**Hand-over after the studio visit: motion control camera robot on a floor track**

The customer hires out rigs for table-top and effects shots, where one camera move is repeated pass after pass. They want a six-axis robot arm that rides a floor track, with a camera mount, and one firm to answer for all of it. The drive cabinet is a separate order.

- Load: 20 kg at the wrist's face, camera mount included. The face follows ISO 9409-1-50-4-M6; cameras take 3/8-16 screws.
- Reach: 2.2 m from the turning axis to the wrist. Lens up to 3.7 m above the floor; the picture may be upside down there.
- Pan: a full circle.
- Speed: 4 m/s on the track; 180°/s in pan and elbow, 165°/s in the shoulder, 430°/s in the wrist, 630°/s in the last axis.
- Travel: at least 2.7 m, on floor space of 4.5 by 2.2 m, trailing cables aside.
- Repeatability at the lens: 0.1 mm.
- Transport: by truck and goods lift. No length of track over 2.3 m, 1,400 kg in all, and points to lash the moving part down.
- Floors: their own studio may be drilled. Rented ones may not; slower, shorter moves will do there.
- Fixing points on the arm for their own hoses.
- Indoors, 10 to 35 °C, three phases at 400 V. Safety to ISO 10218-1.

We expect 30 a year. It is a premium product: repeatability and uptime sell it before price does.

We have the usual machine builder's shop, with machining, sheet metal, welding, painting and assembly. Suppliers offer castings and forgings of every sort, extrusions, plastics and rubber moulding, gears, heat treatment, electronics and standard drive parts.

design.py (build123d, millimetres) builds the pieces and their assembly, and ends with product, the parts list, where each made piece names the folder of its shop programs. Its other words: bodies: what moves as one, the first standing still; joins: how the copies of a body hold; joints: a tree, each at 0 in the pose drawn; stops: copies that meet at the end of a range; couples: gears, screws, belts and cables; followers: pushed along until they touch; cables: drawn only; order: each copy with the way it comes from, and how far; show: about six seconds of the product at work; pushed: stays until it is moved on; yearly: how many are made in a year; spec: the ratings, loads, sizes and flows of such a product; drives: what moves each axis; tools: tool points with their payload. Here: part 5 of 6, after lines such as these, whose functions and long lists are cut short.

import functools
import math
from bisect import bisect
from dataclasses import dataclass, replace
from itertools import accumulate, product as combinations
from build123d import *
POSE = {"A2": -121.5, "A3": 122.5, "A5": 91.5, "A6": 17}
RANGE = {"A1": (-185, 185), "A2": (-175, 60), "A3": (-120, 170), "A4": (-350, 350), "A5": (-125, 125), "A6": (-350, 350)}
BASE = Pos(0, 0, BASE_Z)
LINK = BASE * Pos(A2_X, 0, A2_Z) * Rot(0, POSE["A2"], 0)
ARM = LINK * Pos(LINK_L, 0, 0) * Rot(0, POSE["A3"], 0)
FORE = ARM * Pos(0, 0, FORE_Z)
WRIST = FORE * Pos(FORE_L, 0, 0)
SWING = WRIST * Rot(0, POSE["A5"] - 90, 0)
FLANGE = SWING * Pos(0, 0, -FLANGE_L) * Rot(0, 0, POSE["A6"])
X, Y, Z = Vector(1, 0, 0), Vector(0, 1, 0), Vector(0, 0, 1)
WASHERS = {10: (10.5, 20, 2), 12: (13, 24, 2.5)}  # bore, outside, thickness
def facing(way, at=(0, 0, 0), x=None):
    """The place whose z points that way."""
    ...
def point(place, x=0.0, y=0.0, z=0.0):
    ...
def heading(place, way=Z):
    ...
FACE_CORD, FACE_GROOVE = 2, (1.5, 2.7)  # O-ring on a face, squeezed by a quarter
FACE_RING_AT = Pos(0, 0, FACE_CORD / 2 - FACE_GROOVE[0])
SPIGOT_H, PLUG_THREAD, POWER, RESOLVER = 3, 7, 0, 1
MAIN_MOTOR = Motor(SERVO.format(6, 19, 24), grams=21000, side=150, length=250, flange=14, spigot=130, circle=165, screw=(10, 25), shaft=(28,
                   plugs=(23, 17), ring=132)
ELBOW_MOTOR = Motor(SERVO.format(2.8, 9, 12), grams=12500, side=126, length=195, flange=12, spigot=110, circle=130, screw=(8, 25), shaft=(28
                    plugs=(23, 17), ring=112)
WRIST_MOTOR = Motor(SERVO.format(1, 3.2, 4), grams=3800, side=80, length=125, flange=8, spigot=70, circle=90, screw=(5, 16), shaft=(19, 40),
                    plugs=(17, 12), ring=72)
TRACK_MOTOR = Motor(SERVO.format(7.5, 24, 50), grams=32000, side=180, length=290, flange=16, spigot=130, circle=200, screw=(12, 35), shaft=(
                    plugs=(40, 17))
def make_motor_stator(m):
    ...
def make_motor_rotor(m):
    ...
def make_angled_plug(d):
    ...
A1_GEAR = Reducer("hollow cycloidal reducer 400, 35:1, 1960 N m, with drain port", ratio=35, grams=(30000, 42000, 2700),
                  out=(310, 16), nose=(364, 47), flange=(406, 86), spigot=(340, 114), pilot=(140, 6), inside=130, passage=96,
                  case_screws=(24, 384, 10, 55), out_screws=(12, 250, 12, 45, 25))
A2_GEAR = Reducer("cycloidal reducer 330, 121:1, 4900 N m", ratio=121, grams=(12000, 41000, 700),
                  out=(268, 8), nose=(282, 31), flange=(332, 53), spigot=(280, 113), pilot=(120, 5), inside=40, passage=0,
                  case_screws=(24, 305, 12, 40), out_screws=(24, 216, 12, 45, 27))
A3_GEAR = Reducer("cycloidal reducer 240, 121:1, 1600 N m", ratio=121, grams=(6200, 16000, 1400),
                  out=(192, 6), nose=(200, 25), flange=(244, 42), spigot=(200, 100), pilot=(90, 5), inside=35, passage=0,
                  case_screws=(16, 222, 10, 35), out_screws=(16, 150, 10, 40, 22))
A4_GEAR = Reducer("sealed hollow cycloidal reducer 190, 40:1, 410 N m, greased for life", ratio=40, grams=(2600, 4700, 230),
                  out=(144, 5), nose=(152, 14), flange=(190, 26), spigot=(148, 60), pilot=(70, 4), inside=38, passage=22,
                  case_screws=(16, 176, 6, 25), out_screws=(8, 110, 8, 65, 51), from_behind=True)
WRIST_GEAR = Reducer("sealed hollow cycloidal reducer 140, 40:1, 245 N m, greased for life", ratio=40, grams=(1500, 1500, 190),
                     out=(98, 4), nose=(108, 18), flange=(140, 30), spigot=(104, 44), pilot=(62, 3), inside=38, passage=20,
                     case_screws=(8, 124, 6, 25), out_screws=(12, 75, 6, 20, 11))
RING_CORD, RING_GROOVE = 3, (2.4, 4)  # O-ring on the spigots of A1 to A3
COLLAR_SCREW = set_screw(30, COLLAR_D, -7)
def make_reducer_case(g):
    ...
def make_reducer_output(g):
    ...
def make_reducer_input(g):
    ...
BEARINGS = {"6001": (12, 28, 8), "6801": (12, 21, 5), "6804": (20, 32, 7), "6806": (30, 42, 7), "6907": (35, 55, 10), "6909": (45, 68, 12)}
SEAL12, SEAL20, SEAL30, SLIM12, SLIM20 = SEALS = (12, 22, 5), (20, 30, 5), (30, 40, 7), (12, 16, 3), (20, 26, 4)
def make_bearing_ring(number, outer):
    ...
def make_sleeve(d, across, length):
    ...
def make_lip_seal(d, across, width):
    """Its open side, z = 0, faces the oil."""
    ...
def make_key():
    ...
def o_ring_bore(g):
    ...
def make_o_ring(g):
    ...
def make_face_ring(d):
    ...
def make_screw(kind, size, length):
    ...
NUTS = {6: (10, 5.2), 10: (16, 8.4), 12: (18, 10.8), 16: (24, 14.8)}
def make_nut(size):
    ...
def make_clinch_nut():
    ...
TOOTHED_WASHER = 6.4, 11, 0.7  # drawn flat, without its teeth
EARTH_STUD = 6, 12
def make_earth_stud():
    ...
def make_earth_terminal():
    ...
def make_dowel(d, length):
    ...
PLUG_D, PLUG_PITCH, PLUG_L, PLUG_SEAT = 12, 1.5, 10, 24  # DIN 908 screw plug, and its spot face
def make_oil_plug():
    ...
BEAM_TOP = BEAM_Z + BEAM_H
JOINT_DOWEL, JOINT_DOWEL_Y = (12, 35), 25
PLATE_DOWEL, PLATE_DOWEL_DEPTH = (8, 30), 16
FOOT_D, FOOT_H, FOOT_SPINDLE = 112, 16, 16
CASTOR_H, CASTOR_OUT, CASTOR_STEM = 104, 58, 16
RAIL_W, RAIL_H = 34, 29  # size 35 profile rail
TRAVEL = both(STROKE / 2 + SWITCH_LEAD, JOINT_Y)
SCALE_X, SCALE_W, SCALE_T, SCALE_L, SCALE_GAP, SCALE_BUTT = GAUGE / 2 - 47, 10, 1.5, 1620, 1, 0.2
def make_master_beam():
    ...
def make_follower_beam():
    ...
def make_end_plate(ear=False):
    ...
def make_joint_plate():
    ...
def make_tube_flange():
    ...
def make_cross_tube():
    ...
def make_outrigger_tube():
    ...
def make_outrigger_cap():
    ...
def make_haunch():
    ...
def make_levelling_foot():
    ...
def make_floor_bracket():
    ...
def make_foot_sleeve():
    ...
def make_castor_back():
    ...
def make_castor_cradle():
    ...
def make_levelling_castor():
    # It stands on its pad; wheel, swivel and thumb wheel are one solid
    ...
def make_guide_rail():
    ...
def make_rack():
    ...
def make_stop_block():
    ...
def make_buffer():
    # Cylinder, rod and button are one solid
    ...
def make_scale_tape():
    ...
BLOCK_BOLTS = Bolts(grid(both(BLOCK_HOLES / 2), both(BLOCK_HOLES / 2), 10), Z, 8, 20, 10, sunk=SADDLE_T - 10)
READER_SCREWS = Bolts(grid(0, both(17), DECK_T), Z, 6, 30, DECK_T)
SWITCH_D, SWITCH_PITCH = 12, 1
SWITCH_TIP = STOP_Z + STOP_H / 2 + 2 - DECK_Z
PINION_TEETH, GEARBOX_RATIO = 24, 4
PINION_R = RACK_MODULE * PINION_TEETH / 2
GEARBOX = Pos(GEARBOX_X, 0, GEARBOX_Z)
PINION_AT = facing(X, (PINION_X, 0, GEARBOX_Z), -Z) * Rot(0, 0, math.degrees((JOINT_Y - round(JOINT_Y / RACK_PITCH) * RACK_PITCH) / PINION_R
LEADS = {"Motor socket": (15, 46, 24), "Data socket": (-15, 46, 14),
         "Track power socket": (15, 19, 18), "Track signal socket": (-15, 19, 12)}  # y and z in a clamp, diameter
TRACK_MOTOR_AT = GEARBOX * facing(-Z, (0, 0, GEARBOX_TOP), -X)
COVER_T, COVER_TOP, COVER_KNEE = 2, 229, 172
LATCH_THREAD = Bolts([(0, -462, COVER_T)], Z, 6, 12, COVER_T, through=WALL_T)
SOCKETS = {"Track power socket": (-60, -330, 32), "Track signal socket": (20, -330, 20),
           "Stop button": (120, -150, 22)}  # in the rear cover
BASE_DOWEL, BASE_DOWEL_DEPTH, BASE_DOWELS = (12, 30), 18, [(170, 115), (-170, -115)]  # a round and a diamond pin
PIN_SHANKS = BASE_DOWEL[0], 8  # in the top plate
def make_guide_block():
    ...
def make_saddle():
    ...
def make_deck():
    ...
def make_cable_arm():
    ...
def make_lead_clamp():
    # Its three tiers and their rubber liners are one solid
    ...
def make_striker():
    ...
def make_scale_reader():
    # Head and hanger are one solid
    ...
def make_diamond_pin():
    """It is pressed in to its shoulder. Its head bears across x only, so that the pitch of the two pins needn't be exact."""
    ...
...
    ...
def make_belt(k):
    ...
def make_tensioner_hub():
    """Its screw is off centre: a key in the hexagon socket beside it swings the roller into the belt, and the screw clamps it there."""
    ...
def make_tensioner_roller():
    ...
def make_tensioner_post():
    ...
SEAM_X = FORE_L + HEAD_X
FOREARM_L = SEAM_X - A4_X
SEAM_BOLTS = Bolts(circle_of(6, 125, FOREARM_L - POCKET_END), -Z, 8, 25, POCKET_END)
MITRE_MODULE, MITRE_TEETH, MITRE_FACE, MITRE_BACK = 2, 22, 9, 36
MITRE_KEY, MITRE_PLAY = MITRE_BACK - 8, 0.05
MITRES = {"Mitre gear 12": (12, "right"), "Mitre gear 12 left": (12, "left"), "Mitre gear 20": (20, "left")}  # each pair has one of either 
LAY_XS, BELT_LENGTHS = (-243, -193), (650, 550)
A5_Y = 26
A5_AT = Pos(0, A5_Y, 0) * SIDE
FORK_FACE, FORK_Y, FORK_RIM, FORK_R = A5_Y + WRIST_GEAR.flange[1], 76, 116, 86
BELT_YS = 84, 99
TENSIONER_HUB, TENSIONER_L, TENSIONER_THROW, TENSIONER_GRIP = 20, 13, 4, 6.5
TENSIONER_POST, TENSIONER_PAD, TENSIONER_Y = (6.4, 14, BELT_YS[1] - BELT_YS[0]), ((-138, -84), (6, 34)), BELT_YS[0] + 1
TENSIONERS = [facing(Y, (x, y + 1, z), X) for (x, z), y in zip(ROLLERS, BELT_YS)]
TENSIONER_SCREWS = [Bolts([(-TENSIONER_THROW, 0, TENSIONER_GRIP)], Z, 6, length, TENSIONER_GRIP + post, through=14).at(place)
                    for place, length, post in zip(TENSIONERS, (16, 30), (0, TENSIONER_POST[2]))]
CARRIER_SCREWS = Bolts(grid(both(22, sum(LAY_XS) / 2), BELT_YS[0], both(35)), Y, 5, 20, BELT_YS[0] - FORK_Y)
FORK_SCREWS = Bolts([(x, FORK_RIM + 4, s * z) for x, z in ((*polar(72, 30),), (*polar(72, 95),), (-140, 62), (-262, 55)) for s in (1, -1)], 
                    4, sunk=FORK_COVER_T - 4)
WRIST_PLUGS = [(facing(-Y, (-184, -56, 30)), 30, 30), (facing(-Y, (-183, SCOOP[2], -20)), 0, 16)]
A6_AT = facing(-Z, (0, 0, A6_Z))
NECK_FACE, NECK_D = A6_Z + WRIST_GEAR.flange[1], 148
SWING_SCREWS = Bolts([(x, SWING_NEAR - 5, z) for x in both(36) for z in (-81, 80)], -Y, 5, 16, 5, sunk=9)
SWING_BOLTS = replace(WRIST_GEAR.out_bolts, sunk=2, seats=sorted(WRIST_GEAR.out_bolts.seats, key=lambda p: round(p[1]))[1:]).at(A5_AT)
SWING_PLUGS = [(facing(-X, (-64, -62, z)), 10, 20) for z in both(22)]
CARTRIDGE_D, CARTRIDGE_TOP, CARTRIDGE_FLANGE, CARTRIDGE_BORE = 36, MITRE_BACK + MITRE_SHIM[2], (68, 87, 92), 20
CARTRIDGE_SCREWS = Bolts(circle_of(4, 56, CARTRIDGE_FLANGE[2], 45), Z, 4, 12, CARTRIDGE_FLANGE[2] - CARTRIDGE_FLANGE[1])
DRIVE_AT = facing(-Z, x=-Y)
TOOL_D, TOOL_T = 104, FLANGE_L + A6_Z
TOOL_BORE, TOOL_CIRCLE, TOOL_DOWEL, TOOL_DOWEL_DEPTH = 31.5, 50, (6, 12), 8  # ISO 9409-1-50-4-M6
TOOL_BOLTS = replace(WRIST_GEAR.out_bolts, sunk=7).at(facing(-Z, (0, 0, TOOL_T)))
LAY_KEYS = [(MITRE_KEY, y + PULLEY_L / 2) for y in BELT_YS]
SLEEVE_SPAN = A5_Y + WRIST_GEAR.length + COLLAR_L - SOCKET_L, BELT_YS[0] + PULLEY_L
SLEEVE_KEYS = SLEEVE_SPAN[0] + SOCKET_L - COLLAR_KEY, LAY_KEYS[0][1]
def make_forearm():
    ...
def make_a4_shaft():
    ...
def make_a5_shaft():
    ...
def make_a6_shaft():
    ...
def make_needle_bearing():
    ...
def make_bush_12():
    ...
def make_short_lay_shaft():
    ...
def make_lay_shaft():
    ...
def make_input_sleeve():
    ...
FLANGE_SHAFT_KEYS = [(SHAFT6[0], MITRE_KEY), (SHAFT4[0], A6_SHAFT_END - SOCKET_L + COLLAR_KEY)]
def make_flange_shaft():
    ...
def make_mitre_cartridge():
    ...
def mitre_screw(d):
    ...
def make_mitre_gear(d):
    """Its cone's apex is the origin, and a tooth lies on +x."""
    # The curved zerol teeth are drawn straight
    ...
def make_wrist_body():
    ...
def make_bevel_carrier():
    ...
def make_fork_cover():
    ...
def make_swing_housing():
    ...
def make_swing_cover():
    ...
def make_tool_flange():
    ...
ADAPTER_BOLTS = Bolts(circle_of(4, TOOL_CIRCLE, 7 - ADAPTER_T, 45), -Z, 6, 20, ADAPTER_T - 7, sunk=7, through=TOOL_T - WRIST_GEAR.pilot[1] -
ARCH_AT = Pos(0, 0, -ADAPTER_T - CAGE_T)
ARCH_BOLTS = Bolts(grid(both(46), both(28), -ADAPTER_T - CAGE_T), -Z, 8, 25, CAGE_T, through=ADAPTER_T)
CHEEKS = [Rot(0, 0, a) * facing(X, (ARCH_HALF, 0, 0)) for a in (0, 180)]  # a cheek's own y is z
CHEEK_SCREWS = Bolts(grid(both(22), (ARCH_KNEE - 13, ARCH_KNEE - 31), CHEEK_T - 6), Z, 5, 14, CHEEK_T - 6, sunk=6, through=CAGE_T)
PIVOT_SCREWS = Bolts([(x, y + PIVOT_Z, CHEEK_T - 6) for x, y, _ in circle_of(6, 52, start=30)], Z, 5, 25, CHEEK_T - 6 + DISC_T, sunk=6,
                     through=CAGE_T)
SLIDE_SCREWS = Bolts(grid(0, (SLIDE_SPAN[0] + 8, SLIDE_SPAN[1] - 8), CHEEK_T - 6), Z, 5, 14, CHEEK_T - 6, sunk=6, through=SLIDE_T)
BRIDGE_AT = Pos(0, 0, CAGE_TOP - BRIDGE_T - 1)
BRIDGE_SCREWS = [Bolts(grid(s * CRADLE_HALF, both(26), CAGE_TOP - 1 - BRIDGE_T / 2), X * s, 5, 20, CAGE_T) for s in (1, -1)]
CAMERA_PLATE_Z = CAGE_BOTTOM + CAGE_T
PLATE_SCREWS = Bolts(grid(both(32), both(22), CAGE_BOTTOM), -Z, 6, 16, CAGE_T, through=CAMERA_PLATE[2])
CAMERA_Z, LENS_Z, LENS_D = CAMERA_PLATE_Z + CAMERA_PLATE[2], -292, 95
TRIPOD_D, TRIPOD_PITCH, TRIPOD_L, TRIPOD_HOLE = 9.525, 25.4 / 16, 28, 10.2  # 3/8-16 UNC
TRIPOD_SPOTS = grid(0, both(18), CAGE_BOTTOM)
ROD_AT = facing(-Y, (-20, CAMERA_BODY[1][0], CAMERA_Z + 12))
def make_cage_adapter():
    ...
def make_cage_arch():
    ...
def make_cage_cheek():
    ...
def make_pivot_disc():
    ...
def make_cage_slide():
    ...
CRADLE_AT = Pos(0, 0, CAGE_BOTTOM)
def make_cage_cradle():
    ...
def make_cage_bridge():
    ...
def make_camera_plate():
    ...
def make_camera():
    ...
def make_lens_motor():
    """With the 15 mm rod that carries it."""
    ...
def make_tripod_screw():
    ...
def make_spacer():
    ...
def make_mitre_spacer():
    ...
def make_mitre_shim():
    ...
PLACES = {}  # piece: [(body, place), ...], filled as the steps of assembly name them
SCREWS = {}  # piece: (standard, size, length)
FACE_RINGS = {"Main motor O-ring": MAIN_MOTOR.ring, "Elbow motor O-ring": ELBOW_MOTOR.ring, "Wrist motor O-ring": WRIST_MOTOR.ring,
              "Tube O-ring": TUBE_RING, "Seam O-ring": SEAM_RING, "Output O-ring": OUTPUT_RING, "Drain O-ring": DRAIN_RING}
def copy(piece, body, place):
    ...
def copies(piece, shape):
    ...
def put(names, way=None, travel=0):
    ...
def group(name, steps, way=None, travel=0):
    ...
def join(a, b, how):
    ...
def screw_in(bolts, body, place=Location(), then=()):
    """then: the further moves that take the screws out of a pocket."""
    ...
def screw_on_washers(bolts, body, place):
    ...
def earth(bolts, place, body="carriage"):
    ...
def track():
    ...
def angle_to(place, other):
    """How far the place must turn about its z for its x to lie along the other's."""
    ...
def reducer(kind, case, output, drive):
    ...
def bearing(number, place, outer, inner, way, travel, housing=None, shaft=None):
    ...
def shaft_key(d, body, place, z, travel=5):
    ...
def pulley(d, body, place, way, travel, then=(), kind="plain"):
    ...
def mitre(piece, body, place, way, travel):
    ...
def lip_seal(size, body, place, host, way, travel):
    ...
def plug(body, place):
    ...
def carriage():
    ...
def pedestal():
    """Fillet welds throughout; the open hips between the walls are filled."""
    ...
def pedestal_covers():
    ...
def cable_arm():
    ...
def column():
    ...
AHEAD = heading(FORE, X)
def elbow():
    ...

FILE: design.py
def wrist():
    steps = [put(copy("Seam O-ring", "forearm", FORE * A4_AT * Pos(0, 0, FOREARM_L) * FACE_RING_AT), AHEAD, 170),
             put(copy("Wrist body", "forearm", WRIST), AHEAD, 170), *(plug("forearm", WRIST * p[0]) for p in WRIST_PLUGS)]
    steps += [screw_in(replace(SEAM_BOLTS, seats=[(x, y, z)]), "forearm", FORE * A4_AT, [heading(FORE * A4_AT, (x, y, 0))])
              for x, y, z in SEAM_BOLTS.seats]
    unit, width = [put(copy("Bevel carrier", "forearm", WRIST))], BEARINGS["6001"][2]
    for k, (piece, x, y) in enumerate(zip(("Short lay shaft", "Lay shaft"), LAY_XS, BELT_YS)):
        body, at = f"A{k + 5} lay shaft", WRIST * facing(Y, (x, 0, 0), X * (1 if k else -1))
        shaft = copy(piece, body, at)
        unit += [lip_seal(SEAL12, "forearm", at * Pos(0, 0, MITRE_BACK + width), "Bevel carrier-1", -Y, 18),
                 bearing("6001", at * Pos(0, 0, MITRE_BACK), "forearm", body, -Y, 12, "Bevel carrier-1", shaft),
                 bearing("6001", at * Pos(0, 0, BELT_YS[0] - width), "forearm", body, Y, 12, "Bevel carrier-1", shaft),
                 put(shaft, Y, 100), *mitre("Mitre gear 12", body, at, -Y, 25)]
        if k:
            unit.append(put(copy("Spacer", body, at * Pos(0, 0, BELT_YS[0])), Y, 35))
        unit += [shaft_key(12, body, at, LAY_KEYS[k][1]), *pulley(12, body, at * Pos(0, 0, y), Y, 35, kind="flanged")]
    steps += [*group("bevel carrier", unit, Y, 110), screw_in(CARRIER_SCREWS, "forearm", WRIST)]

    a5, axis, cross = WRIST * A5_AT, WRIST * facing(Y, x=-X), SWING * facing(Y, x=-X)
    shaft, sideways = copy("Lay shaft", "cross shaft", cross), [AHEAD * -8, Y * 40]
    sleeve = [put(copy("Input sleeve", "A5 input", axis)), *(shaft_key(30, "A5 input", axis, z) for z in SLEEVE_KEYS)]
    unit = [put(reducer("Wrist", ("forearm", a5), ("swing", SWING * A5_AT), ("A5 input", a5 * Rot(0, 0, 180)))),
            *group("input sleeve", sleeve, Y, 28), screw_in(COLLAR_SCREW, "A5 input", a5 * Rot(0, 0, 180) * Pos(0, 0, -WRIST_GEAR.length)),
            lip_seal(SEAL12, "swing", cross * Pos(0, 0, MITRE_BACK + width), "Wrist reducer output-1", -Y, 30),
            bearing("6001", cross * Pos(0, 0, MITRE_BACK), "swing", "cross shaft", -Y, 25, "Wrist reducer output-1", shaft),
            bearing("6801", cross * Pos(0, 0, SLEEVE_SPAN[1] - BEARINGS["6801"][2]), "A5 input", "cross shaft", Y, 10, "Input sleeve-1", shaft),
            *group("cross shaft", [put(shaft), *mitre("Mitre gear 12 left", "cross shaft", cross, -Y, 25)], -Y, 100),
            put(copy("Output O-ring", "swing", SWING * A5_AT * FACE_RING_AT), -Y, 20)]
    steps += [*group("A5 reducer", unit, -Y, 100), screw_in(WRIST_GEAR.case_bolts, "forearm", a5),
              *pulley(30, "A5 input", axis * Pos(0, 0, BELT_YS[0]), Y, 40, sideways), shaft_key(12, "cross shaft", cross, LAY_KEYS[1][1]),
              *pulley(12, "cross shaft", cross * Pos(0, 0, BELT_YS[1]), Y, 25, sideways)]
    for k, (y, place, screw) in enumerate(zip(BELT_YS, TENSIONERS, TENSIONER_SCREWS)):
        if k:
            steps.append(put(copy("Tensioner post", "forearm", WRIST * place * Pos(-TENSIONER_THROW, 0, -TENSIONER_POST[2])), Y, 40))
        steps += [{"put": [copy(f"A{k + 5} belt", "forearm", axis * Pos(0, 0, y))], "in_place": "wound"},
                  put([copy("Tensioner hub", "forearm", WRIST * place), copy("Tensioner roller", f"A{k + 5} roller", WRIST * place)], Y, 40),
                  screw_in(screw, "forearm", WRIST)]
    steps += [put(copy("Fork cover", "forearm", WRIST), Y, 20), screw_in(FORK_SCREWS, "forearm", WRIST)]

    a6, drive, down = SWING * A6_AT, SWING * DRIVE_AT, -heading(SWING)
    turn = Rot(0, 0, angle_to(a6, drive))
    cartridge, shaft = copy("Mitre cartridge", "swing", drive), copy("Flange shaft", "A6 input", drive)
    holder = [put(cartridge), lip_seal(SEAL12, "swing", drive * Pos(0, 0, CARTRIDGE_TOP + width), cartridge, -down, 16),
              bearing("6001", drive * Pos(0, 0, CARTRIDGE_TOP), "swing", "A6 input", -down, 12, cartridge, shaft)]
    collar, z = FLANGE_SHAFT_KEYS[1]
    unit = [put(reducer("Wrist", ("swing", a6), ("flange", FLANGE * facing(-Z, (0, 0, TOOL_T))), ("A6 input", a6 * turn))),
            *group("flange shaft", [put(shaft), shaft_key(collar, "A6 input", drive, z)], -down, 28),
            screw_in(COLLAR_SCREW, "A6 input", a6 * turn * Pos(0, 0, -WRIST_GEAR.length))]
    through_cover = lambda piece, place, lift: {"put": [copy(piece, "A6 input", place)], "path": [list(-down * lift), [0, -150, 0]]}
    swing = [put(copy("Swing housing", "swing", SWING)), *group("cartridge", holder, down, 90), screw_in(CARTRIDGE_SCREWS, "swing", drive),
             *group("A6 reducer", unit, down, 120), screw_in(WRIST_GEAR.case_bolts, "swing", a6),
             through_cover("Mitre shim", drive * Pos(0, 0, MITRE_BACK), 24), shaft_key(12, "A6 input", drive, MITRE_KEY, 150),
             through_cover("Mitre gear 12", drive, 22), screw_in(mitre_screw(12), "A6 input", drive)]
    return steps + [*group("swing housing", swing, -Y, 80), screw_in(SWING_BOLTS, "swing", SWING),
                    put(copy("Swing cover", "swing", SWING), -Y, 20), screw_in(SWING_SCREWS, "swing", SWING),
                    *(plug("swing", SWING * p[0]) for p in SWING_PLUGS),
                    put(copy("Tool flange", "flange", FLANGE), down, 20), screw_in(TOOL_BOLTS, "flange", FLANGE)]


def cage():
    part = lambda piece, place=Location(): copy(piece, "flange", FLANGE * place)
    fasten = lambda bolts, place=Location(): screw_in(bolts, "flange", FLANGE * place)
    down, front = -heading(FLANGE), -heading(FLANGE, Y)
    dowel = part("Flange dowel", Pos(TOOL_CIRCLE / 2, 0, TOOL_DOWEL_DEPTH - TOOL_DOWEL[1]))
    join(dowel, "Tool flange-1", "press")
    steps = [put(dowel, down, 12), put(part("Cage adapter"), down, 20), fasten(ADAPTER_BOLTS), put(part("Cage arch", ARCH_AT), down, 20),
             fasten(ARCH_BOLTS)]
    for cheek in CHEEKS:
        side = [put(part("Cage cheek", cheek)), put(part("Cage slide", cheek), -heading(FLANGE * cheek), 20), fasten(SLIDE_SCREWS, cheek)]
        steps += [*group(side[0]["put"][0], side, heading(FLANGE * cheek), 30), fasten(CHEEK_SCREWS, cheek)]
    cradle = [put(part("Cage cradle", CRADLE_AT)), put(part("Camera plate", Pos(0, 0, CAMERA_PLATE_Z)), front, 120), fasten(PLATE_SCREWS),
              put(part("Cage bridge", BRIDGE_AT), -down, 30), *(fasten(b) for b in BRIDGE_SCREWS)]
    steps += [*group("cradle", cradle, front, 160), put([part("Pivot disc", cheek) for cheek in CHEEKS], front, 100),
              *(fasten(PIVOT_SCREWS, cheek) for cheek in CHEEKS)]
    camera = [put(part("Camera")), put(part("Lens motor", ROD_AT), front, 130)]
    return steps + [*group("camera", camera, front, 170), put([part("Tripod screw", facing(-Z, spot)) for spot in TRIPOD_SPOTS], down, 32)]


HOLDERS = [LINK * bolts.places[0] * Rot(0, 0, turn) for bolts, turn in zip(HOLDER_THREADS, (-25, -47))]
ORDER = [*track(), *carriage(), *pedestal(), *column(), *pedestal_covers(), *cable_arm(),
         put(copy("Link arm", "link", LINK), -Y, 30), *screw_on_washers(LINK_BOLTS[0], "link", LINK),
         *earth(LINK_EARTH, LINK * LINK_EARTH_AT, "link"),
         *group("arm", [*elbow(), *wrist()], Y, 30), *screw_on_washers(LINK_BOLTS[1], "link", LINK),
         *(put(copy(f"Hose holder {post}", "link", place), -Y, 140) for post, place in zip(HOLDER_POSTS, HOLDERS)), *cage()]


if __name__ == "__main__":
    assembly = Compound(children=[
        *copies("Follower beam", make_follower_beam()),  # Follower beam
        *copies("Cross tube", make_cross_tube()),  # Cross tube
        *copies("Tube flange", make_tube_flange()),  # Tube flange
        *copies("Haunch", make_haunch()),  # Haunch
        *copies("Master beam", make_master_beam()),  # Master beam
        *copies("End plate", make_end_plate()),  # End plate
        *copies("Joint plate", make_joint_plate()),  # Joint plate
        *copies("Joint dowel", make_dowel(*JOINT_DOWEL)),  # Joint dowel
        *copies("Plate dowel", make_dowel(*PLATE_DOWEL)),  # Plate dowel
        *copies("Castor back", make_castor_back()),  # Castor back
        *copies("Castor cradle", make_castor_cradle()),  # Castor cradle
        *copies("Levelling castor", make_levelling_castor()),  # Levelling castor
        *copies("Nut M12", make_nut(12)),  # Nut M12
        *copies("Outrigger tube", make_outrigger_tube()),  # Outrigger tube
        *copies("Outrigger cap", make_outrigger_cap()),  # Outrigger cap
        *copies("Foot sleeve", make_foot_sleeve()),  # Foot sleeve
        *copies("Levelling foot", make_levelling_foot()),  # Levelling foot
        *copies("Nut M16", make_nut(16)),  # Nut M16
        *copies("Floor bracket", make_floor_bracket()),  # Floor bracket
        *copies("Guide rail", make_guide_rail()),  # Guide rail
        *copies("Rack", make_rack()),  # Rack
        *copies("Stop block", make_stop_block()),  # Stop block
        *copies("Buffer", make_buffer()),  # Buffer
        *copies("Scale tape", make_scale_tape()),  # Scale tape
        *copies("Scale reader", make_scale_reader()),  # Scale reader
        *copies("Guide block", make_guide_block()),  # Guide block
        *copies("Saddle", make_saddle()),  # Saddle
        *copies("Deck", make_deck()),  # Deck
        *copies("Cable arm", make_cable_arm()),  # Cable arm
        *copies("Lead clamp", make_lead_clamp()),  # Lead clamp
        *copies("Striker", make_striker()),  # Striker
        *copies("Limit switch", make_limit_switch()),  # Limit switch
        *copies("Gearbox case", make_gearbox_case()),  # Gearbox case
        *copies("Gearbox output", make_gearbox_output()),  # Gearbox output
        *copies("Gearbox input", make_gearbox_input()),  # Gearbox input
        *copies("Track pinion", make_track_pinion()),  # Track pinion
        *copies("Pinion guard", make_pinion_guard()),  # Pinion guard
        *copies("Earth terminal", make_earth_terminal()),  # Earth terminal
        *copies("Toothed washer", make_sleeve(*TOOTHED_WASHER)),  # Toothed washer
        *copies("Earth stud", make_earth_stud()),  # Earth stud
        *copies("Nut M6", make_nut(6)),  # Nut M6
        *copies("Track motor stator", make_motor_stator(TRACK_MOTOR)),  # Track motor stator
        *copies("Track motor rotor", make_motor_rotor(TRACK_MOTOR)),  # Track motor rotor
        *copies("Angled plug M23", make_angled_plug(23)),  # Angled plug M23
        *copies("Angled plug M40", make_angled_plug(40)),  # Angled plug M40
        *copies("Pedestal wall", make_pedestal_wall()),  # Pedestal wall
        *copies("Top plate", make_top_plate()),  # Top plate
        *copies("Pedestal gusset", make_pedestal_gusset()),  # Pedestal gusset
        *copies("Pedestal sole", make_pedestal_sole()),  # Pedestal sole
        *copies("Step", make_step()),  # Step
        *copies("Lug tube", make_lug_tube()),  # Lug tube
        *copies("Lug pad", make_lug_pad()),  # Lug pad
        *copies("Lug rib", make_lug_rib()),  # Lug rib
        *copies("Base dowel", make_dowel(*BASE_DOWEL)),  # Base dowel
        *copies("Diamond pin", make_diamond_pin()),  # Diamond pin
        *copies("Column", make_column()),  # Column
        *copies("A1 lip seal", make_lip_seal(*A1_SEAL)),  # A1 lip seal
        *copies("A1 reducer case", make_reducer_case(A1_GEAR)),  # A1 reducer case
        *copies("A1 reducer output", make_reducer_output(A1_GEAR)),  # A1 reducer output
        *copies("A1 reducer input", make_reducer_input(A1_GEAR)),  # A1 reducer input
        *copies("A1 O-ring", make_o_ring(A1_GEAR)),  # A1 O-ring
        *copies("A1 wheel", make_a1_wheel()),  # A1 wheel
        *copies("Main motor stator", make_motor_stator(MAIN_MOTOR)),  # Main motor stator
        *copies("Main motor rotor", make_motor_rotor(MAIN_MOTOR)),  # Main motor rotor
        *copies("Main motor O-ring", make_face_ring(FACE_RINGS["Main motor O-ring"])),  # Main motor O-ring
        *copies("A1 pinion", make_a1_pinion()),  # A1 pinion
        *copies("Bearing 6909 outer", make_bearing_ring("6909", True)),  # Bearing 6909 outer
        *copies("Bearing 6909 inner", make_bearing_ring("6909", False)),  # Bearing 6909 inner
        *copies("A2 reducer case", make_reducer_case(A2_GEAR)),  # A2 reducer case
        *copies("A2 reducer output", make_reducer_output(A2_GEAR)),  # A2 reducer output
        *copies("A2 reducer input", make_reducer_input(A2_GEAR)),  # A2 reducer input
        *copies("A2 O-ring", make_o_ring(A2_GEAR)),  # A2 O-ring
        *copies("A2 wheel", make_a2_wheel()),  # A2 wheel
        *copies("Hose bracket", make_hose_bracket()),  # Hose bracket
        *copies("Hose clamp", make_hose_clamp()),  # Hose clamp
        *copies("Motor pinion", make_motor_pinion()),  # Motor pinion
        *copies("Oil plug", make_oil_plug()),  # Oil plug
        *copies("Base", make_base()),  # Base
        *copies("Drain O-ring", make_face_ring(FACE_RINGS["Drain O-ring"])),  # Drain O-ring
        *copies("Stop lever", make_stop_lever()),  # Stop lever
        *copies("Stop pad", make_stop_pad()),  # Stop pad
        *copies("Lever pin", make_dowel(LEVER_PIN[0] + LEVER_PIN_OVER, LEVER_PIN[1])),  # Lever pin
        *copies("Stop dog", make_stop_dog()),  # Stop dog
        *copies("Buffer case", make_buffer_case()),  # Buffer case
        *copies("Crush tube", make_crush_tube()),  # Crush tube
        *copies("Buffer cover", make_buffer_cover()),  # Buffer cover
        *copies("Tube O-ring", make_face_ring(FACE_RINGS["Tube O-ring"])),  # Tube O-ring
        *copies("Cable tube", make_cable_tube()),  # Cable tube
        *copies("Post cover", make_post_cover()),  # Post cover
        *copies("Connector box", make_connector_box()),  # Connector box
        *copies("Box side", make_box_side()),  # Box side
        *copies("Box frame", make_box_frame()),  # Box frame
        *copies("Lid gasket", make_lid_gasket()),  # Lid gasket
        *copies("Standoff", make_sleeve(3, STANDOFF_D, STANDOFF_H)),  # Standoff
        *copies("Motor socket", make_panel_socket(LID_SOCKETS["Motor socket"][2], LID_T)),  # Motor socket
        *copies("Lock nut M50", make_lock_nut(50)),  # Lock nut M50
        *copies("Data socket", make_panel_socket(LID_SOCKETS["Data socket"][2], LID_T)),  # Data socket
        *copies("Lock nut M25", make_lock_nut(25)),  # Lock nut M25
        *copies("Box lid", make_box_lid()),  # Box lid
        *copies("Clinch nut", make_clinch_nut()),  # Clinch nut
        *copies("Duct grommet", make_duct_grommet()),  # Duct grommet
        *copies("Resolver board", make_resolver_board()),  # Resolver board
        *copies("Cable plug M50", make_cable_plug(50)),  # Cable plug M50
        *copies("Cable plug M25", make_cable_plug(25)),  # Cable plug M25
        *copies("Cable plug M32", make_cable_plug(32)),  # Cable plug M32
        *copies("Cable plug M20", make_cable_plug(20)),  # Cable plug M20

        *copies("Side cover", make_side_cover()),  # Side cover
        *copies("Cover latch", make_cover_latch()),  # Cover latch
        *copies("Rear cover", make_rear_cover()),  # Rear cover
        *copies("Track power socket", make_panel_socket(SOCKETS["Track power socket"][2], COVER_T)),  # Track power socket
        *copies("Lock nut M32", make_lock_nut(32)),  # Lock nut M32
        *copies("Track signal socket", make_panel_socket(SOCKETS["Track signal socket"][2], COVER_T)),  # Track signal socket
        *copies("Lock nut M20", make_lock_nut(20)),  # Lock nut M20
        *copies("Stop button", make_stop_button()),  # Stop button
        *copies("Lock nut M22", make_lock_nut(22)),  # Lock nut M22
        *copies("Front cover", make_front_cover()),  # Front cover
        *copies("Link arm", make_link_arm()),  # Link arm
        *copies("Washer M12", make_sleeve(*WASHERS[12])),  # Washer M12
        *copies("A3 reducer case", make_reducer_case(A3_GEAR)),  # A3 reducer case
        *copies("A3 reducer output", make_reducer_output(A3_GEAR)),  # A3 reducer output
        *copies("A3 reducer input", make_reducer_input(A3_GEAR)),  # A3 reducer input
        *copies("A3 O-ring", make_o_ring(A3_GEAR)),  # A3 O-ring
        *copies("A3 lip seal", make_lip_seal(*A3_SEAL)),  # A3 lip seal
        *copies("A3 wheel", make_a3_wheel()),  # A3 wheel
        *copies("Bearing 6907 outer", make_bearing_ring("6907", True)),  # Bearing 6907 outer
        *copies("Bearing 6907 inner", make_bearing_ring("6907", False)),  # Bearing 6907 inner
        *copies("A3 cover", make_a3_cover()),  # A3 cover
        *copies("Case dowel", make_dowel(*CASE_DOWEL)),  # Case dowel
        *copies("Elbow housing", make_elbow_housing()),  # Elbow housing
        *copies("Shaft shield", make_shaft_shield()),  # Shaft shield
        *copies("Elbow motor stator", make_motor_stator(ELBOW_MOTOR)),  # Elbow motor stator
        *copies("Elbow motor rotor", make_motor_rotor(ELBOW_MOTOR)),  # Elbow motor rotor
        *copies("Elbow motor O-ring", make_face_ring(FACE_RINGS["Elbow motor O-ring"])),  # Elbow motor O-ring
        *copies("A4 shaft", make_a4_shaft()),  # A4 shaft
        *copies("Needle bearing HK2010", make_needle_bearing()),  # Needle bearing HK2010
        *copies("Lip seal 12x22", make_lip_seal(*SEAL12)),  # Lip seal 12x22
        *copies("Lip seal 20x30", make_lip_seal(*SEAL20)),  # Lip seal 20x30
        *copies("Lip seal 30x40", make_lip_seal(*SEAL30)),  # Lip seal 30x40
        *copies("Lip seal 12x16", make_lip_seal(*SLIM12)),  # Lip seal 12x16
        *copies("Lip seal 20x26", make_lip_seal(*SLIM20)),  # Lip seal 20x26
        *copies("Key", make_key()),  # Key
        *copies("A4 reducer case", make_reducer_case(A4_GEAR)),  # A4 reducer case
        *copies("A4 reducer output", make_reducer_output(A4_GEAR)),  # A4 reducer output
        *copies("A4 reducer input", make_reducer_input(A4_GEAR)),  # A4 reducer input
        *copies("Forearm", make_forearm()),  # Forearm
        *copies("Bearing 6806 outer", make_bearing_ring("6806", True)),  # Bearing 6806 outer
        *copies("Bearing 6806 inner", make_bearing_ring("6806", False)),  # Bearing 6806 inner
        *copies("Bush 12", make_bush_12()),  # Bush 12
        *copies("A5 shaft", make_a5_shaft()),  # A5 shaft
        *copies("Bearing 6804 outer", make_bearing_ring("6804", True)),  # Bearing 6804 outer
        *copies("Bearing 6804 inner", make_bearing_ring("6804", False)),  # Bearing 6804 inner
        *copies("Mitre spacer", make_mitre_spacer()),  # Mitre spacer
        *copies("Mitre gear 20", make_mitre_gear(20)),  # Mitre gear 20
        *copies("A6 shaft", make_a6_shaft()),  # A6 shaft
        *copies("Mitre gear 12", make_mitre_gear(12)),  # Mitre gear 12
        *copies("Mitre gear 12 left", make_mitre_gear(12)),  # Mitre gear 12 left
        *copies("Mitre shim", make_mitre_shim()),  # Mitre shim
        *copies("A4 wheel", make_a4_wheel()),  # A4 wheel
        *copies("A5 wheel", make_a5_wheel()),  # A5 wheel
        *copies("A6 wheel", make_a6_wheel()),  # A6 wheel
        *copies("Bearing 6001 outer", make_bearing_ring("6001", True)),  # Bearing 6001 outer
        *copies("Bearing 6001 inner", make_bearing_ring("6001", False)),  # Bearing 6001 inner
        *copies("Motor bell", make_motor_bell()),  # Motor bell
        *copies("Wave spring", make_sleeve(*WAVE_SPRING)),  # Wave spring
        *copies("Wrist motor stator", make_motor_stator(WRIST_MOTOR)),  # Wrist motor stator
        *copies("Wrist motor rotor", make_motor_rotor(WRIST_MOTOR)),  # Wrist motor rotor
        *copies("Wrist motor O-ring", make_face_ring(FACE_RINGS["Wrist motor O-ring"])),  # Wrist motor O-ring
        *copies("Long pinion", make_long_pinion()),  # Long pinion
        *copies("Angled plug M17", make_angled_plug(17)),  # Angled plug M17
        *copies("Angled plug M12", make_angled_plug(12)),  # Angled plug M12
        *copies("Short pinion", make_short_pinion()),  # Short pinion
        *copies("Port cover", make_port_cover()),  # Port cover
        *copies("Hose gland", make_hose_gland()),  # Hose gland
        *copies("Hose stand", make_hose_stand()),  # Hose stand
        *copies("Hose holder 45", make_hose_holder(45)),  # Hose holder 45
        *copies("Nut M10", make_nut(10)),  # Nut M10
        *copies("Power gland", make_lead_gland("Power gland")),  # Power gland
        *copies("Resolver gland", make_lead_gland("Resolver gland")),  # Resolver gland
        *copies("Seam O-ring", make_face_ring(FACE_RINGS["Seam O-ring"])),  # Seam O-ring
        *copies("Wrist body", make_wrist_body()),  # Wrist body
        *copies("Bevel carrier", make_bevel_carrier()),  # Bevel carrier
        *copies("Lay shaft", make_lay_shaft()),  # Lay shaft
        *copies("Short lay shaft", make_short_lay_shaft()),  # Short lay shaft
        *copies("Pulley 12 flanged", make_pulley(12, flanged=True)),  # Pulley 12 flanged
        *copies("Spacer", make_spacer()),  # Spacer
        *copies("Wrist reducer case", make_reducer_case(WRIST_GEAR)),  # Wrist reducer case
        *copies("Wrist reducer output", make_reducer_output(WRIST_GEAR)),  # Wrist reducer output
        *copies("Wrist reducer input", make_reducer_input(WRIST_GEAR)),  # Wrist reducer input
        *copies("Output O-ring", make_face_ring(FACE_RINGS["Output O-ring"])),  # Output O-ring
        *copies("Input sleeve", make_input_sleeve()),  # Input sleeve
        *copies("Bearing 6801 outer", make_bearing_ring("6801", True)),  # Bearing 6801 outer
        *copies("Bearing 6801 inner", make_bearing_ring("6801", False)),  # Bearing 6801 inner
        *copies("Pulley 30 plain", make_pulley(30, flanged=False)),  # Pulley 30 plain
        *copies("Pulley 12 plain", make_pulley(12, flanged=False)),  # Pulley 12 plain
        *copies("A5 belt", make_belt(0)),  # A5 belt
        *copies("A6 belt", make_belt(1)),  # A6 belt
        *copies("Tensioner hub", make_tensioner_hub()),  # Tensioner hub
        *copies("Tensioner roller", make_tensioner_roller()),  # Tensioner roller
        *copies("Tensioner post", make_tensioner_post()),  # Tensioner post
        *copies("Fork cover", make_fork_cover()),  # Fork cover
        *copies("Flange shaft", make_flange_shaft()),  # Flange shaft
        *copies("Mitre cartridge", make_mitre_cartridge()),  # Mitre cartridge
        *copies("Swing housing", make_swing_housing()),  # Swing housing
        *copies("Swing cover", make_swing_cover()),  # Swing cover
        *copies("Tool flange", make_tool_flange()),  # Tool flange
        *copies("Washer M10", make_sleeve(*WASHERS[10])),  # Washer M10
        *copies("Hose holder 135", make_hose_holder(135)),  # Hose holder 135
        *copies("Hose holder 72", make_hose_holder(72)),  # Hose holder 72
        *copies("Flange dowel", make_dowel(*TOOL_DOWEL)),  # Flange dowel
        *copies("Cage adapter", make_cage_adapter()),  # Cage adapter
        *copies("Cage arch", make_cage_arch()),  # Cage arch
        *copies("Cage cheek", make_cage_cheek()),  # Cage cheek
        *copies("Cage slide", make_cage_slide()),  # Cage slide
        *copies("Cage cradle", make_cage_cradle()),  # Cage cradle
        *copies("Camera plate", make_camera_plate()),  # Camera plate
        *copies("Cage bridge", make_cage_bridge()),  # Cage bridge
        *copies("Pivot disc", make_pivot_disc()),  # Pivot disc
        *copies("Camera", make_camera()),  # Camera
        *copies("Lens motor", make_lens_motor()),  # Lens motor
        *copies("Tripod screw", make_tripod_screw()),  # Tripod screw
        *copies("Set screw M6x6", make_screw("ISO4026", 6, 6)),  # Set screw M6x6
        *copies("Set screw M4x5", make_screw("ISO4026", 4, 5)),  # Set screw M4x5
        *copies("Cap screw M3x6", make_screw("ISO4762", 3, 6)),  # Cap screw M3x6
        *copies("Cap screw M4x12", make_screw("ISO4762", 4, 12)),  # Cap screw M4x12
        *copies("Cap screw M5x10", make_screw("ISO4762", 5, 10)),  # Cap screw M5x10
        *copies("Cap screw M5x14", make_screw("ISO4762", 5, 14)),  # Cap screw M5x14
        *copies("Cap screw M5x16", make_screw("ISO4762", 5, 16)),  # Cap screw M5x16
        *copies("Cap screw M5x20", make_screw("ISO4762", 5, 20)),  # Cap screw M5x20
        *copies("Cap screw M5x25", make_screw("ISO4762", 5, 25)),  # Cap screw M5x25
        *copies("Cap screw M6x12", make_screw("ISO4762", 6, 12)),  # Cap screw M6x12
        *copies("Cap screw M6x16", make_screw("ISO4762", 6, 16)),  # Cap screw M6x16
        *copies("Cap screw M6x20", make_screw("ISO4762", 6, 20)),  # Cap screw M6x20
        *copies("Cap screw M6x25", make_screw("ISO4762", 6, 25)),  # Cap screw M6x25
        *copies("Cap screw M6x30", make_screw("ISO4762", 6, 30)),  # Cap screw M6x30
        *copies("Cap screw M6x70", make_screw("ISO4762", 6, 70)),  # Cap screw M6x70
        *copies("Cap screw M8x20", make_screw("ISO4762", 8, 20)),  # Cap screw M8x20
        *copies("Cap screw M8x25", make_screw("ISO4762", 8, 25)),  # Cap screw M8x25
        *copies("Cap screw M8x30", make_screw("ISO4762", 8, 30)),  # Cap screw M8x30
        *copies("Cap screw M8x40", make_screw("ISO4762", 8, 40)),  # Cap screw M8x40
        *copies("Cap screw M8x65", make_screw("ISO4762", 8, 65)),  # Cap screw M8x65
        *copies("Cap screw M10x20", make_screw("ISO4762", 10, 20)),  # Cap screw M10x20
        *copies("Cap screw M10x25", make_screw("ISO4762", 10, 25)),  # Cap screw M10x25
        *copies("Cap screw M10x30", make_screw("ISO4762", 10, 30)),  # Cap screw M10x30
        *copies("Cap screw M10x35", make_screw("ISO4762", 10, 35)),  # Cap screw M10x35
        *copies("Cap screw M10x40", make_screw("ISO4762", 10, 40)),  # Cap screw M10x40
        *copies("Cap screw M10x55", make_screw("ISO4762", 10, 55)),  # Cap screw M10x55
        *copies("Cap screw M10x70", make_screw("ISO4762", 10, 70)),  # Cap screw M10x70
        *copies("Cap screw M12x25", make_screw("ISO4762", 12, 25)),  # Cap screw M12x25
        *copies("Cap screw M12x35", make_screw("ISO4762", 12, 35)),  # Cap screw M12x35
        *copies("Cap screw M12x40", make_screw("ISO4762", 12, 40)),  # Cap screw M12x40
        *copies("Cap screw M12x45", make_screw("ISO4762", 12, 45)),  # Cap screw M12x45
        *copies("Cap screw M12x55", make_screw("ISO4762", 12, 55)),  # Cap screw M12x55
        *copies("Cap screw M12x65", make_screw("ISO4762", 12, 65)),  # Cap screw M12x65
        *copies("Cap screw M20x35", make_screw("ISO4762", 20, 35)),  # Cap screw M20x35
        *copies("Button screw M4x8", make_screw("ISO7380", 4, 8)),  # Button screw M4x8
        *copies("Button screw M4x10", make_screw("ISO7380", 4, 10)),  # Button screw M4x10
        *copies("Button screw M5x10", make_screw("ISO7380", 5, 10)),  # Button screw M5x10
        *copies("Button screw M8x14", make_screw("ISO7380", 8, 14)),  # Button screw M8x14
    ])

PAINT, BLACK, ANODISED, STEEL = "#2c2d31 paint", "black paint", "#1c1c1e anodised", "blackened steel"
MADE = {
    ("aluminium 6063-T6", ANODISED): ["Master beam", "Follower beam"],
    ("aluminium 6061-T6", ANODISED): ["End plate", "Joint plate", "Saddle", "Cage adapter", "Cage cheek", "Pivot disc", "Cage slide", "Cage bridge",
                                      "Camera plate"],
    ("aluminium 6061-T6", PAINT): ["Motor bell", "A3 cover", "Fork cover", "Port cover"],
    ("aluminium 6061-T6", "aluminium"): ["Bevel carrier", "Spacer", "Shaft shield", "Mitre cartridge"],
    ("aluminium 5052-H32", ANODISED): ["Cage arch", "Cage cradle"],
    ("aluminium 5052-H32", PAINT): ["Front cover", "Rear cover", "Side cover"],
    ("aluminium A356", PAINT): ["Link arm", "Elbow housing", "Forearm", "Wrist body", "Swing housing", "Swing cover"],
    ("ductile iron", PAINT): ["Base", "Column"],
    ("structural steel S355", BLACK): ["Tube flange", "Cross tube", "Outrigger tube", "Floor bracket"],
    ("mild steel S235", BLACK): ["Outrigger cap", "Foot sleeve", "Haunch", "Castor back", "Castor cradle"],
    ("mild steel S235", PAINT): ["Deck", "Pedestal wall", "Pedestal gusset", "Top plate", "Pedestal sole", "Step", "Lug tube", "Lug pad", "Lug rib",
                                 "Post cover", "Cable arm", "Box frame"],
    ("mild steel S235", STEEL): ["Stop block", "Striker", "Cable tube"],
    ("steel DC01", PAINT): ["Connector box", "Box side", "Box lid", "Hose bracket", "Hose stand", "Pinion guard"],
    ("steel C45", "steel"): ["Rack", "Input sleeve", "Flange shaft", "Mitre spacer", "Tensioner post"],
    ("steel C45", STEEL): ["Tool flange"],
    ("alloy steel 42CrMo4", STEEL): ["Stop lever", "Stop dog"],
    ("structural steel S355", STEEL): ["Buffer case", "Buffer cover"],
    ("aluminium 6063-T6", "aluminium"): ["Crush tube"],
    ("phosphor bronze", "bronze"): ["Bush 12"],
    ("case-hardening steel 16MnCr5", "steel"): ["Track pinion", "A1 wheel", "A1 pinion", "A2 wheel", "A3 wheel", "Motor pinion", "A4 wheel",
            "A5 wheel", "A6 wheel", "Long pinion", "Short pinion"],
    ("hardened shaft steel", "steel"): ["A4 shaft", "A5 shaft", "A6 shaft", "Lay shaft", "Short lay shaft"],
    ("rubber EPDM", "black rubber"): ["Duct grommet", "Lid gasket"],
    ("FR4", "green"): ["Resolver board"],
}


def thread(male, d, pitch, z0, z1, place=Location()):
    return {"male": male, "d": d, "pitch": pitch, "from": point(place, z=z0), "to": point(place, z=z1)}


def unit(name, grams, finish, threads=(), material="steel"):
    return {"bought": name, "grams": grams, "finish": finish, "material": material, **({"threads": list(threads)} if threads else {})}


LARGE_BEARINGS = {"6806": 24, "6907": 74, "6909": 130}  # grams
GEARBOX_NAME = "right-angle bevel gearbox 110, 4:1, 260 N m"
BOUGHT = {
    "Levelling foot": unit("levelling foot 112 with M16 spindle", 900, STEEL, [thread(True, 16, 2, FOOT_H + 8, 175)]),
    "Levelling castor": unit("levelling castor 80 with M16 stem, 1000 kg", 1600, BLACK, [thread(True, 16, 2, CASTOR_H, CASTOR_H + 22)]),
    "Guide rail": unit("size 35 ball guide", 12600, STEEL),
    "Guide block": unit("size 35 ball guide", 1500, STEEL, BLOCK_BOLTS.threads),
    "Buffer": unit("hydraulic shock absorber M64 with rear flange, 50 mm stroke, 1870 J", 3400, STEEL),
    "Scale tape": unit(f"self-adhesive absolute magnetic scale tape, {SCALE_L} mm", 95, "stainless steel"),
    "Scale reader": unit("two-channel safety reader with two heads for butted absolute magnetic tape, 1 um, 24 V", 160, "black plastic", READER_SCREWS.threads,
                         "aluminium"),
    "Limit switch": unit("inductive limit switch M12, 4 mm range, 24 V", 45, "nickel", [thread(True, SWITCH_D, SWITCH_PITCH, 0, SWITCH_TIP + 6)],
                         "brass"),
    "Gearbox case": unit(GEARBOX_NAME, 14000, BLACK, TRACK_MOTOR.bolts.at(GEARBOX.inverse() * TRACK_MOTOR_AT).threads),
    "Gearbox output": unit(GEARBOX_NAME, 2400, "steel"),
    "Gearbox input": unit(GEARBOX_NAME, 1500, "steel"),
    "Cover latch": unit("D-ring captive screw M6", 50, STEEL, [thread(True, 6, 1, 0, -LATCH_THREAD.length)]),
    "Stop button": unit("emergency stop button 22 mm, two channels, 24 V", 50, "red plastic", [thread(True, 22, 1.5, 0, -38)], "PA6"),
    "Hose gland": unit(f"split gland M32 for conduit {HOSE_D}", 18, "black plastic", [thread(True, GLAND_D, GLAND_PITCH, 0, -PORT_T)], "PA6"),
    **{piece: unit(f"cable gland M{d} with a seal for four leads", d, "black plastic", [thread(True, d, GLAND_PITCH, 0, -OUTLET_THREAD)], "PA6")
       for piece, (_, d) in OUTLETS.items()},
    **{f"Hose holder {post}": unit(f"swivelling conduit clamp {HOSE_D} on a post of {post} mm, M10", 20 + post // 2, "black plastic",
                                   [thread(True, 10, 1.5, 0, -HOLDER_STUD)], "aluminium") for post in (*HOLDER_POSTS, STAND_POST)},
    "Lead clamp": unit("stacked cable clamp for four leads, with rubber liners", 150, "black plastic", material="PA6"),
    "Stop pad": unit("polyurethane buffer strip 8x15x36, 90 Shore A", 5, "black rubber", material="TPE"),
    "Lever pin": unit("ISO 8734 hardened dowel pin %dx%d" % LEVER_PIN, 197, "steel"),
    **{f"Angled plug M{d}": unit(f"keyed angled motor plug M{d}, {rating}", 4 * d, "black plastic", [thread(True, d, 1, 0, -PLUG_THREAD)], "zinc")
       for d, rating in ((12, "60 V 2 A"), (17, "630 V 14 A"), (23, "630 V 45 A"), (40, "630 V 75 A"))},
    **{f"Cable plug M{d}": unit(f"keyed round plug M{d}", 5 * d, "black plastic", [thread(False, d, 1.5, 0, -CABLE_PLUG_THREAD)], "zinc")
       for piece, (_, _, d) in (LID_SOCKETS | SOCKETS).items() if piece in LEADS},
    "Oil plug": unit("DIN 908 screw plug M12x1.5 with sealing ring", 11, STEEL, [thread(True, PLUG_D, PLUG_PITCH, 0, -PLUG_L)]),
    "A1 lip seal": unit("rotary shaft seal 90x110x12 NBR", 50, "black rubber", material="rubber NBR"),
    "A3 lip seal": unit("rotary shaft seal %dx%dx%d FKM" % A3_SEAL, 10, "black rubber", material="rubber FKM"),
    **{"Lip seal %dx%d" % size[:2]: unit("rotary shaft seal %dx%dx%d FKM" % size, round(size[1] * size[2] / 35, 1), "black rubber",
                                         material="rubber FKM") for size in SEALS},
    "Needle bearing HK2010": unit("needle bearing HK2010", 12, "steel"),
    "Key": unit("DIN 6885 A parallel key 4x4x12", 1.4, "steel"),
    "Mitre shim": unit("ground spacer ring 12x16x4", 2.7, "steel"),
    "Wave spring": unit("wave spring for a 28 mm bearing, 4 mm free, 80 N at 2 mm", 1.5, "steel", material="spring steel"),
    **{piece: unit(f"O-ring {d}x{FACE_CORD} NBR", 1, "black rubber", material="rubber NBR") for piece, d in FACE_RINGS.items()},
    **{f"Tensioner {part}": unit("eccentric belt tensioner 28 with ball bearing", 26, "steel") for part in ("hub", "roller")},
    **{f"Washer M{size}": {"bought": f"ISO7089 M{size}", "finish": STEEL} for size in WASHERS},
    "Hose clamp": unit(f"split conduit clamp {HOSE_D}", 100, "black paint", CLAMP_SCREWS.threads, "aluminium"),
    "Earth terminal": unit("ring terminal M6 for 6 mm2", 3, "tin", material="copper"),
    "Toothed washer": unit("DIN 6798 A toothed lock washer M6", 0.4, "zinc plated"),
    "Clinch nut": {"bought": "CLINCH M4"},
    "Joint dowel": {"bought": "ISO2338 %dx%d" % JOINT_DOWEL},
    "Plate dowel": {"bought": "ISO2338 %dx%d" % PLATE_DOWEL},
    "Case dowel": {"bought": "ISO2338 %dx%d" % CASE_DOWEL},
    "Diamond pin": unit(f"diamond locating pin, head {BASE_DOWEL[0]}, shank {PIN_SHANKS[1]}", 16, "steel"),
    "Earth stud": {"bought": "STUD M%dx%d" % EARTH_STUD},
    "Camera": unit("cinema camera with lens and battery", 3200, "black plastic",
                   [*(thread(False, TRIPOD_D, TRIPOD_PITCH, CAMERA_Z, CAMERA_Z + 12, Pos(x, y, 0)) for x, y, _ in TRIPOD_SPOTS),
                    thread(False, 12, 1.75, 0, -14, ROD_AT)], "aluminium"),
    "Lens motor": unit("wireless lens control with battery, on a 15 mm rod", 320, "black plastic", [thread(True, 12, 1.75, 0, -10)], "aluminium"),
    "Tripod screw": unit("camera screw 3/8-16 x 28", 22, "stainless steel", [thread(True, TRIPOD_D, TRIPOD_PITCH, 0, -TRIPOD_L)]),
    "Standoff": {"bought": f"STANDOFF M3x{STANDOFF_H}"},
    "Base dowel": {"bought": "ISO2338 %dx%d" % BASE_DOWEL},
    "Flange dowel": {"bought": "ISO2338 %dx%d" % TOOL_DOWEL},
    **{f"Nut M{size}": {"bought": f"ISO4032 M{size}", "finish": STEEL} for size in NUTS},
    **{piece: {"bought": f"{kind} M{size}x{length}", "finish": STEEL} for piece, (kind, size, length) in SCREWS.items()},
    **{f"Bearing {number} {ring}": unit(f"ball bearing {number}", LARGE_BEARINGS[number] / 2, "steel") if number in LARGE_BEARINGS
       else {"bought": f"BEARING {number}"}
       for number in BEARINGS for ring in ("outer", "inner")},
    **{f"Pulley {d} {kind}": unit(f"{kind} steel timing pulley 5MGT, 32 teeth, keyed bore {d}", 215 - 3 * d, STEEL, pulley_screw(d).threads)
       for d, kind in ((12, "flanged"), (12, "plain"), (30, "plain"))},
    **{piece: unit(f"hardened and ground zerol mitre gear, {hand} hand, module 2, 22 teeth, keyed bore {d}", 110, "steel", mitre_screw(d).threads)
       for piece, (d, hand) in MITRES.items()},
    **{f"A{k + 5} belt": unit(f"timing belt {length}-5MGT-9", length // 22, "black rubber", material="rubber") for k, length in enumerate(BELT_LENGTHS)},
}
for (piece, (_, _, d)), rating in zip([*LID_SOCKETS.items(), *list(SOCKETS.items())[:2]],
                                      ("600 V, 9 poles and earth of 45 A, 22 poles of 12 A", "24 V 4 A, 12 poles", "600 V 70 A, 6 poles",
                                       "24 V 4 A, 26 poles")):
    BOUGHT[piece] = unit(f"keyed round socket M{d}, {rating}", 4 * d, "black plastic", [thread(True, d, 1.5, SOCKET_OUT, -16)], "brass")
for _, _, d in (*LID_SOCKETS.values(), *SOCKETS.values()):
    BOUGHT[f"Lock nut M{d}"] = unit(f"lock nut M{d}x1.5", d // 3, "nickel", [thread(False, d, 1.5, 0, 4)], "brass")
for kind, m in (("Track", TRACK_MOTOR), ("Main", MAIN_MOTOR), ("Elbow", ELBOW_MOTOR), ("Wrist", WRIST_MOTOR)):
    BOUGHT[f"{kind} motor stator"], BOUGHT[f"{kind} motor rotor"] = unit(m.name, 0.75 * m.grams, BLACK,
            [thread(False, d, 1, 0, -PLUG_THREAD - 2, p) for d, p in zip(m.plugs, m.sockets)]), unit(m.name, 0.25 * m.grams, "steel")
for kind, g in (("A1", A1_GEAR), ("A2", A2_GEAR), ("A3", A3_GEAR), ("A4", A4_GEAR), ("Wrist", WRIST_GEAR)):
    out = [] if g.from_behind else g.out_bolts.threads + (TUBE_BOLTS.at(A1_AT.inverse()).threads if g is A1_GEAR else [])
    drive = WHEEL_BOLTS.at(A1_AT.inverse() * Pos(0, 0, WHEEL_Z)).threads if g is A1_GEAR else COLLAR_SCREW.at(Pos(0, 0,
            -g.length)).threads if g.passage else []
    for part, grams, finish, threads in zip(("case", "output", "input"), g.grams, (PAINT, STEEL, "steel"), ([], out, drive)):
        BOUGHT[f"{kind} reducer {part}"] = unit(g.name, grams, finish, threads)
    if g.spigot[0] >= 200:
        BOUGHT[kind + " O-ring"] = unit(f"O-ring {o_ring_bore(g)}x{RING_CORD} NBR", 8, "black rubber", material="rubber NBR")

PIECES = {piece: {"folder": piece.lower().replace(" ", "_"), "material": material, "finish": finish} for (material, finish), names in MADE.items()
          for piece in names} | BOUGHT
PIECES["Port cover"]["threads"] = [thread(False, GLAND_D, GLAND_PITCH, 0, PORT_T)]
BODIES = {}
for piece, places in PLACES.items():
    for k, (carrier, _) in enumerate(places):
        BODIES.setdefault(carrier, []).append(f"{piece}-{k + 1}")


def hinge(name, on, moves, place, axis):
    joint = {"name": name, "type": "hinge", "on": on, "moves": moves, "at": place.position, "axis": heading(place, axis)}
    return {**joint, "range": [v - POSE.get(name, 0) for v in RANGE[name]]} if name in RANGE else joint


def spindle(name, on, place, axis):
    return hinge(name, on, name, place, axis)


def couple(follows, drive, ratio, between, **more):
    return {"follows": follows, "drive": drive, **({"ratio": ratio} if ratio else {}), "between": between, **more}


def on_body(piece, carrier):
    return next(name for name in BODIES[carrier] if name.startswith(piece))


def belt_stage(follows, drive, belt):
    return couple(follows, drive, None, [on_body("Pulley", follows), on_body("Pulley", drive)], belt=belt)


def mitre_stage(follows, drive, ratio):
    return couple(follows, drive, ratio, [on_body("Mitre gear", follows), on_body("Mitre gear", drive)])


def wrist_spur_stage(k):
    pinion = next(name for name in BODIES[f"A{k} rotor"] if "pinion" in name)
    return couple(f"A{k} rotor", f"A{k} shaft", -WRIST_WHEEL_TEETH / WRIST_PINION_TEETH, [pinion, f"A{k} wheel-1"])


def gear_unit(follows, drive, ratio, kind, k=1):
    return couple(follows, drive, ratio, [f"{kind} reducer input-{k}", f"{kind} reducer output-{k}"], unit=True)


def drive(joint, motor, k, rated, peak, speed, coupled=None):
    return {"joint": joint, "by": [f"{motor} motor stator-{k}", f"{motor} motor rotor-{k}"], "rated": rated, "peak": peak, "speed": speed,
            "brake": True, **({"with": coupled} if coupled else {})}


JOINTS = [
    {"name": "track", "type": "slide", "on": "track", "moves": "carriage", "at": [0, 0, BEAM_TOP + RAIL_H], "axis": [0, 1, 0], "range": TRAVEL},
    hinge("A1", "carriage", "column", BASE * A1_AT, -Z), hinge("A2", "column", "link", LINK * Pos(0, A2_Y, 0), Y),
    hinge("A3", "link", "elbow", ARM * Pos(0, A3_Y, 0), Y),
    hinge("A4", "elbow", "forearm", FORE * A4_AT, Z), hinge("A5", "forearm", "swing", WRIST * Pos(0, A5_Y, 0), Y),
    hinge("A6", "swing", "flange", SWING * A6_AT, -Z),
    {**spindle("stop lever", "carriage", BASE * LEVER_AT, -Z), "range": [0, 2 * LEVER_SWING]},
    spindle("track pinion", "carriage", PINION_AT, Z), spindle("track rotor", "carriage", TRACK_MOTOR_AT, Z),
    spindle("A1 wheel", "column", BASE * Pos(0, 0, WHEEL_Z), Z), spindle("A1 rotor", "column", BASE * A1_MOTOR_AT, -Z),
    spindle("A2 wheel", "column", BASE * A2_WHEEL_AT, Z), spindle("A2 rotor", "column", BASE * A2_MOTOR_AT, -Z),
    spindle("A3 wheel", "elbow", ARM * A3_WHEEL_AT, Z), spindle("A3 rotor", "elbow", ARM * A3_MOTOR_AT, -Z),
    spindle("A4 shaft", "elbow", FORE, X), spindle("A5 shaft", "forearm", FORE * Pos(SEAM_X, 0, 0), X),
    spindle("A6 shaft", "forearm", FORE * Pos(SEAM_X, 0, 0), X),
    *(spindle(f"A{k + 4} rotor", "elbow", FORE * BELL_AT * spot, Z) for k, spot in enumerate(WRIST_MOTORS)),
    *(spindle(f"A{k + 5} lay shaft", "forearm", WRIST * Pos(x, FORK_FACE, 0), Y) for k, x in enumerate(LAY_XS)),
    *(spindle(f"A{k + 5} roller", "forearm", WRIST * place, Z) for k, place in enumerate(TENSIONERS)),
    spindle("A5 input", "forearm", WRIST * Pos(0, FORK_FACE, 0), Y), spindle("cross shaft", "swing", SWING * Pos(0, MITRE_BACK, 0), Y),
    spindle("A6 input", "swing", SWING * Pos(0, 0, NECK_FACE), Z),
]

# The wrist is a differential: when A4 rolls, the controller turns the A5 and A6 motors along, and the A6 motor with A5 too.
COUPLES = [
    couple("track pinion", "track", -math.degrees(1 / PINION_R), ["Track pinion-1", "Rack-1"]),
    couple("track rotor", "track pinion", GEARBOX_RATIO, ["Gearbox input-1", "Gearbox output-1"], unit=True),
    gear_unit("A1 wheel", "A1", A1_GEAR.ratio, "A1"), couple("A1 rotor", "A1 wheel", -WHEEL_TEETH / PINION_Z, ["A1 pinion-1", "A1 wheel-1"]),
    gear_unit("A2 wheel", "A2", A2_GEAR.ratio, "A2"), couple("A2 rotor", "A2 wheel", -A2_WHEEL_TEETH / PINION_Z, ["Motor pinion-1", "A2 wheel-1"]),
    gear_unit("A3 wheel", "A3", -A3_GEAR.ratio, "A3"), couple("A3 rotor", "A3 wheel", -A3_WHEEL_TEETH / PINION_Z, ["Motor pinion-2", "A3 wheel-1"]),
    gear_unit("A4 shaft", "A4", -A4_GEAR.ratio, "A4"), wrist_spur_stage(4),
    gear_unit("A5 input", "A5", -WRIST_GEAR.ratio, "Wrist"), belt_stage("A5 lay shaft", "A5 input", "A5 belt-1"),
    mitre_stage("A5 shaft", "A5 lay shaft", 1), wrist_spur_stage(5),
    gear_unit("A6 input", "A6", -WRIST_GEAR.ratio, "Wrist", 2), mitre_stage("cross shaft", "A6 input", 1),
    belt_stage("A6 lay shaft", "cross shaft", "A6 belt-1"),
    mitre_stage("A6 shaft", "A6 lay shaft", -1), wrist_spur_stage(6),
    *(couple(f"A{k + 5} roller", wheel, None, [f"Tensioner roller-{k + 1}", on_body("Pulley", wheel)], belt=f"A{k + 5} belt-1", crossed=True)
      for k, wheel in enumerate(("A5 lay shaft", "A6 lay shaft"))),
]


def along(carrier, place, *spots):
    return [(carrier, point(place, *spot)) for spot in spots]
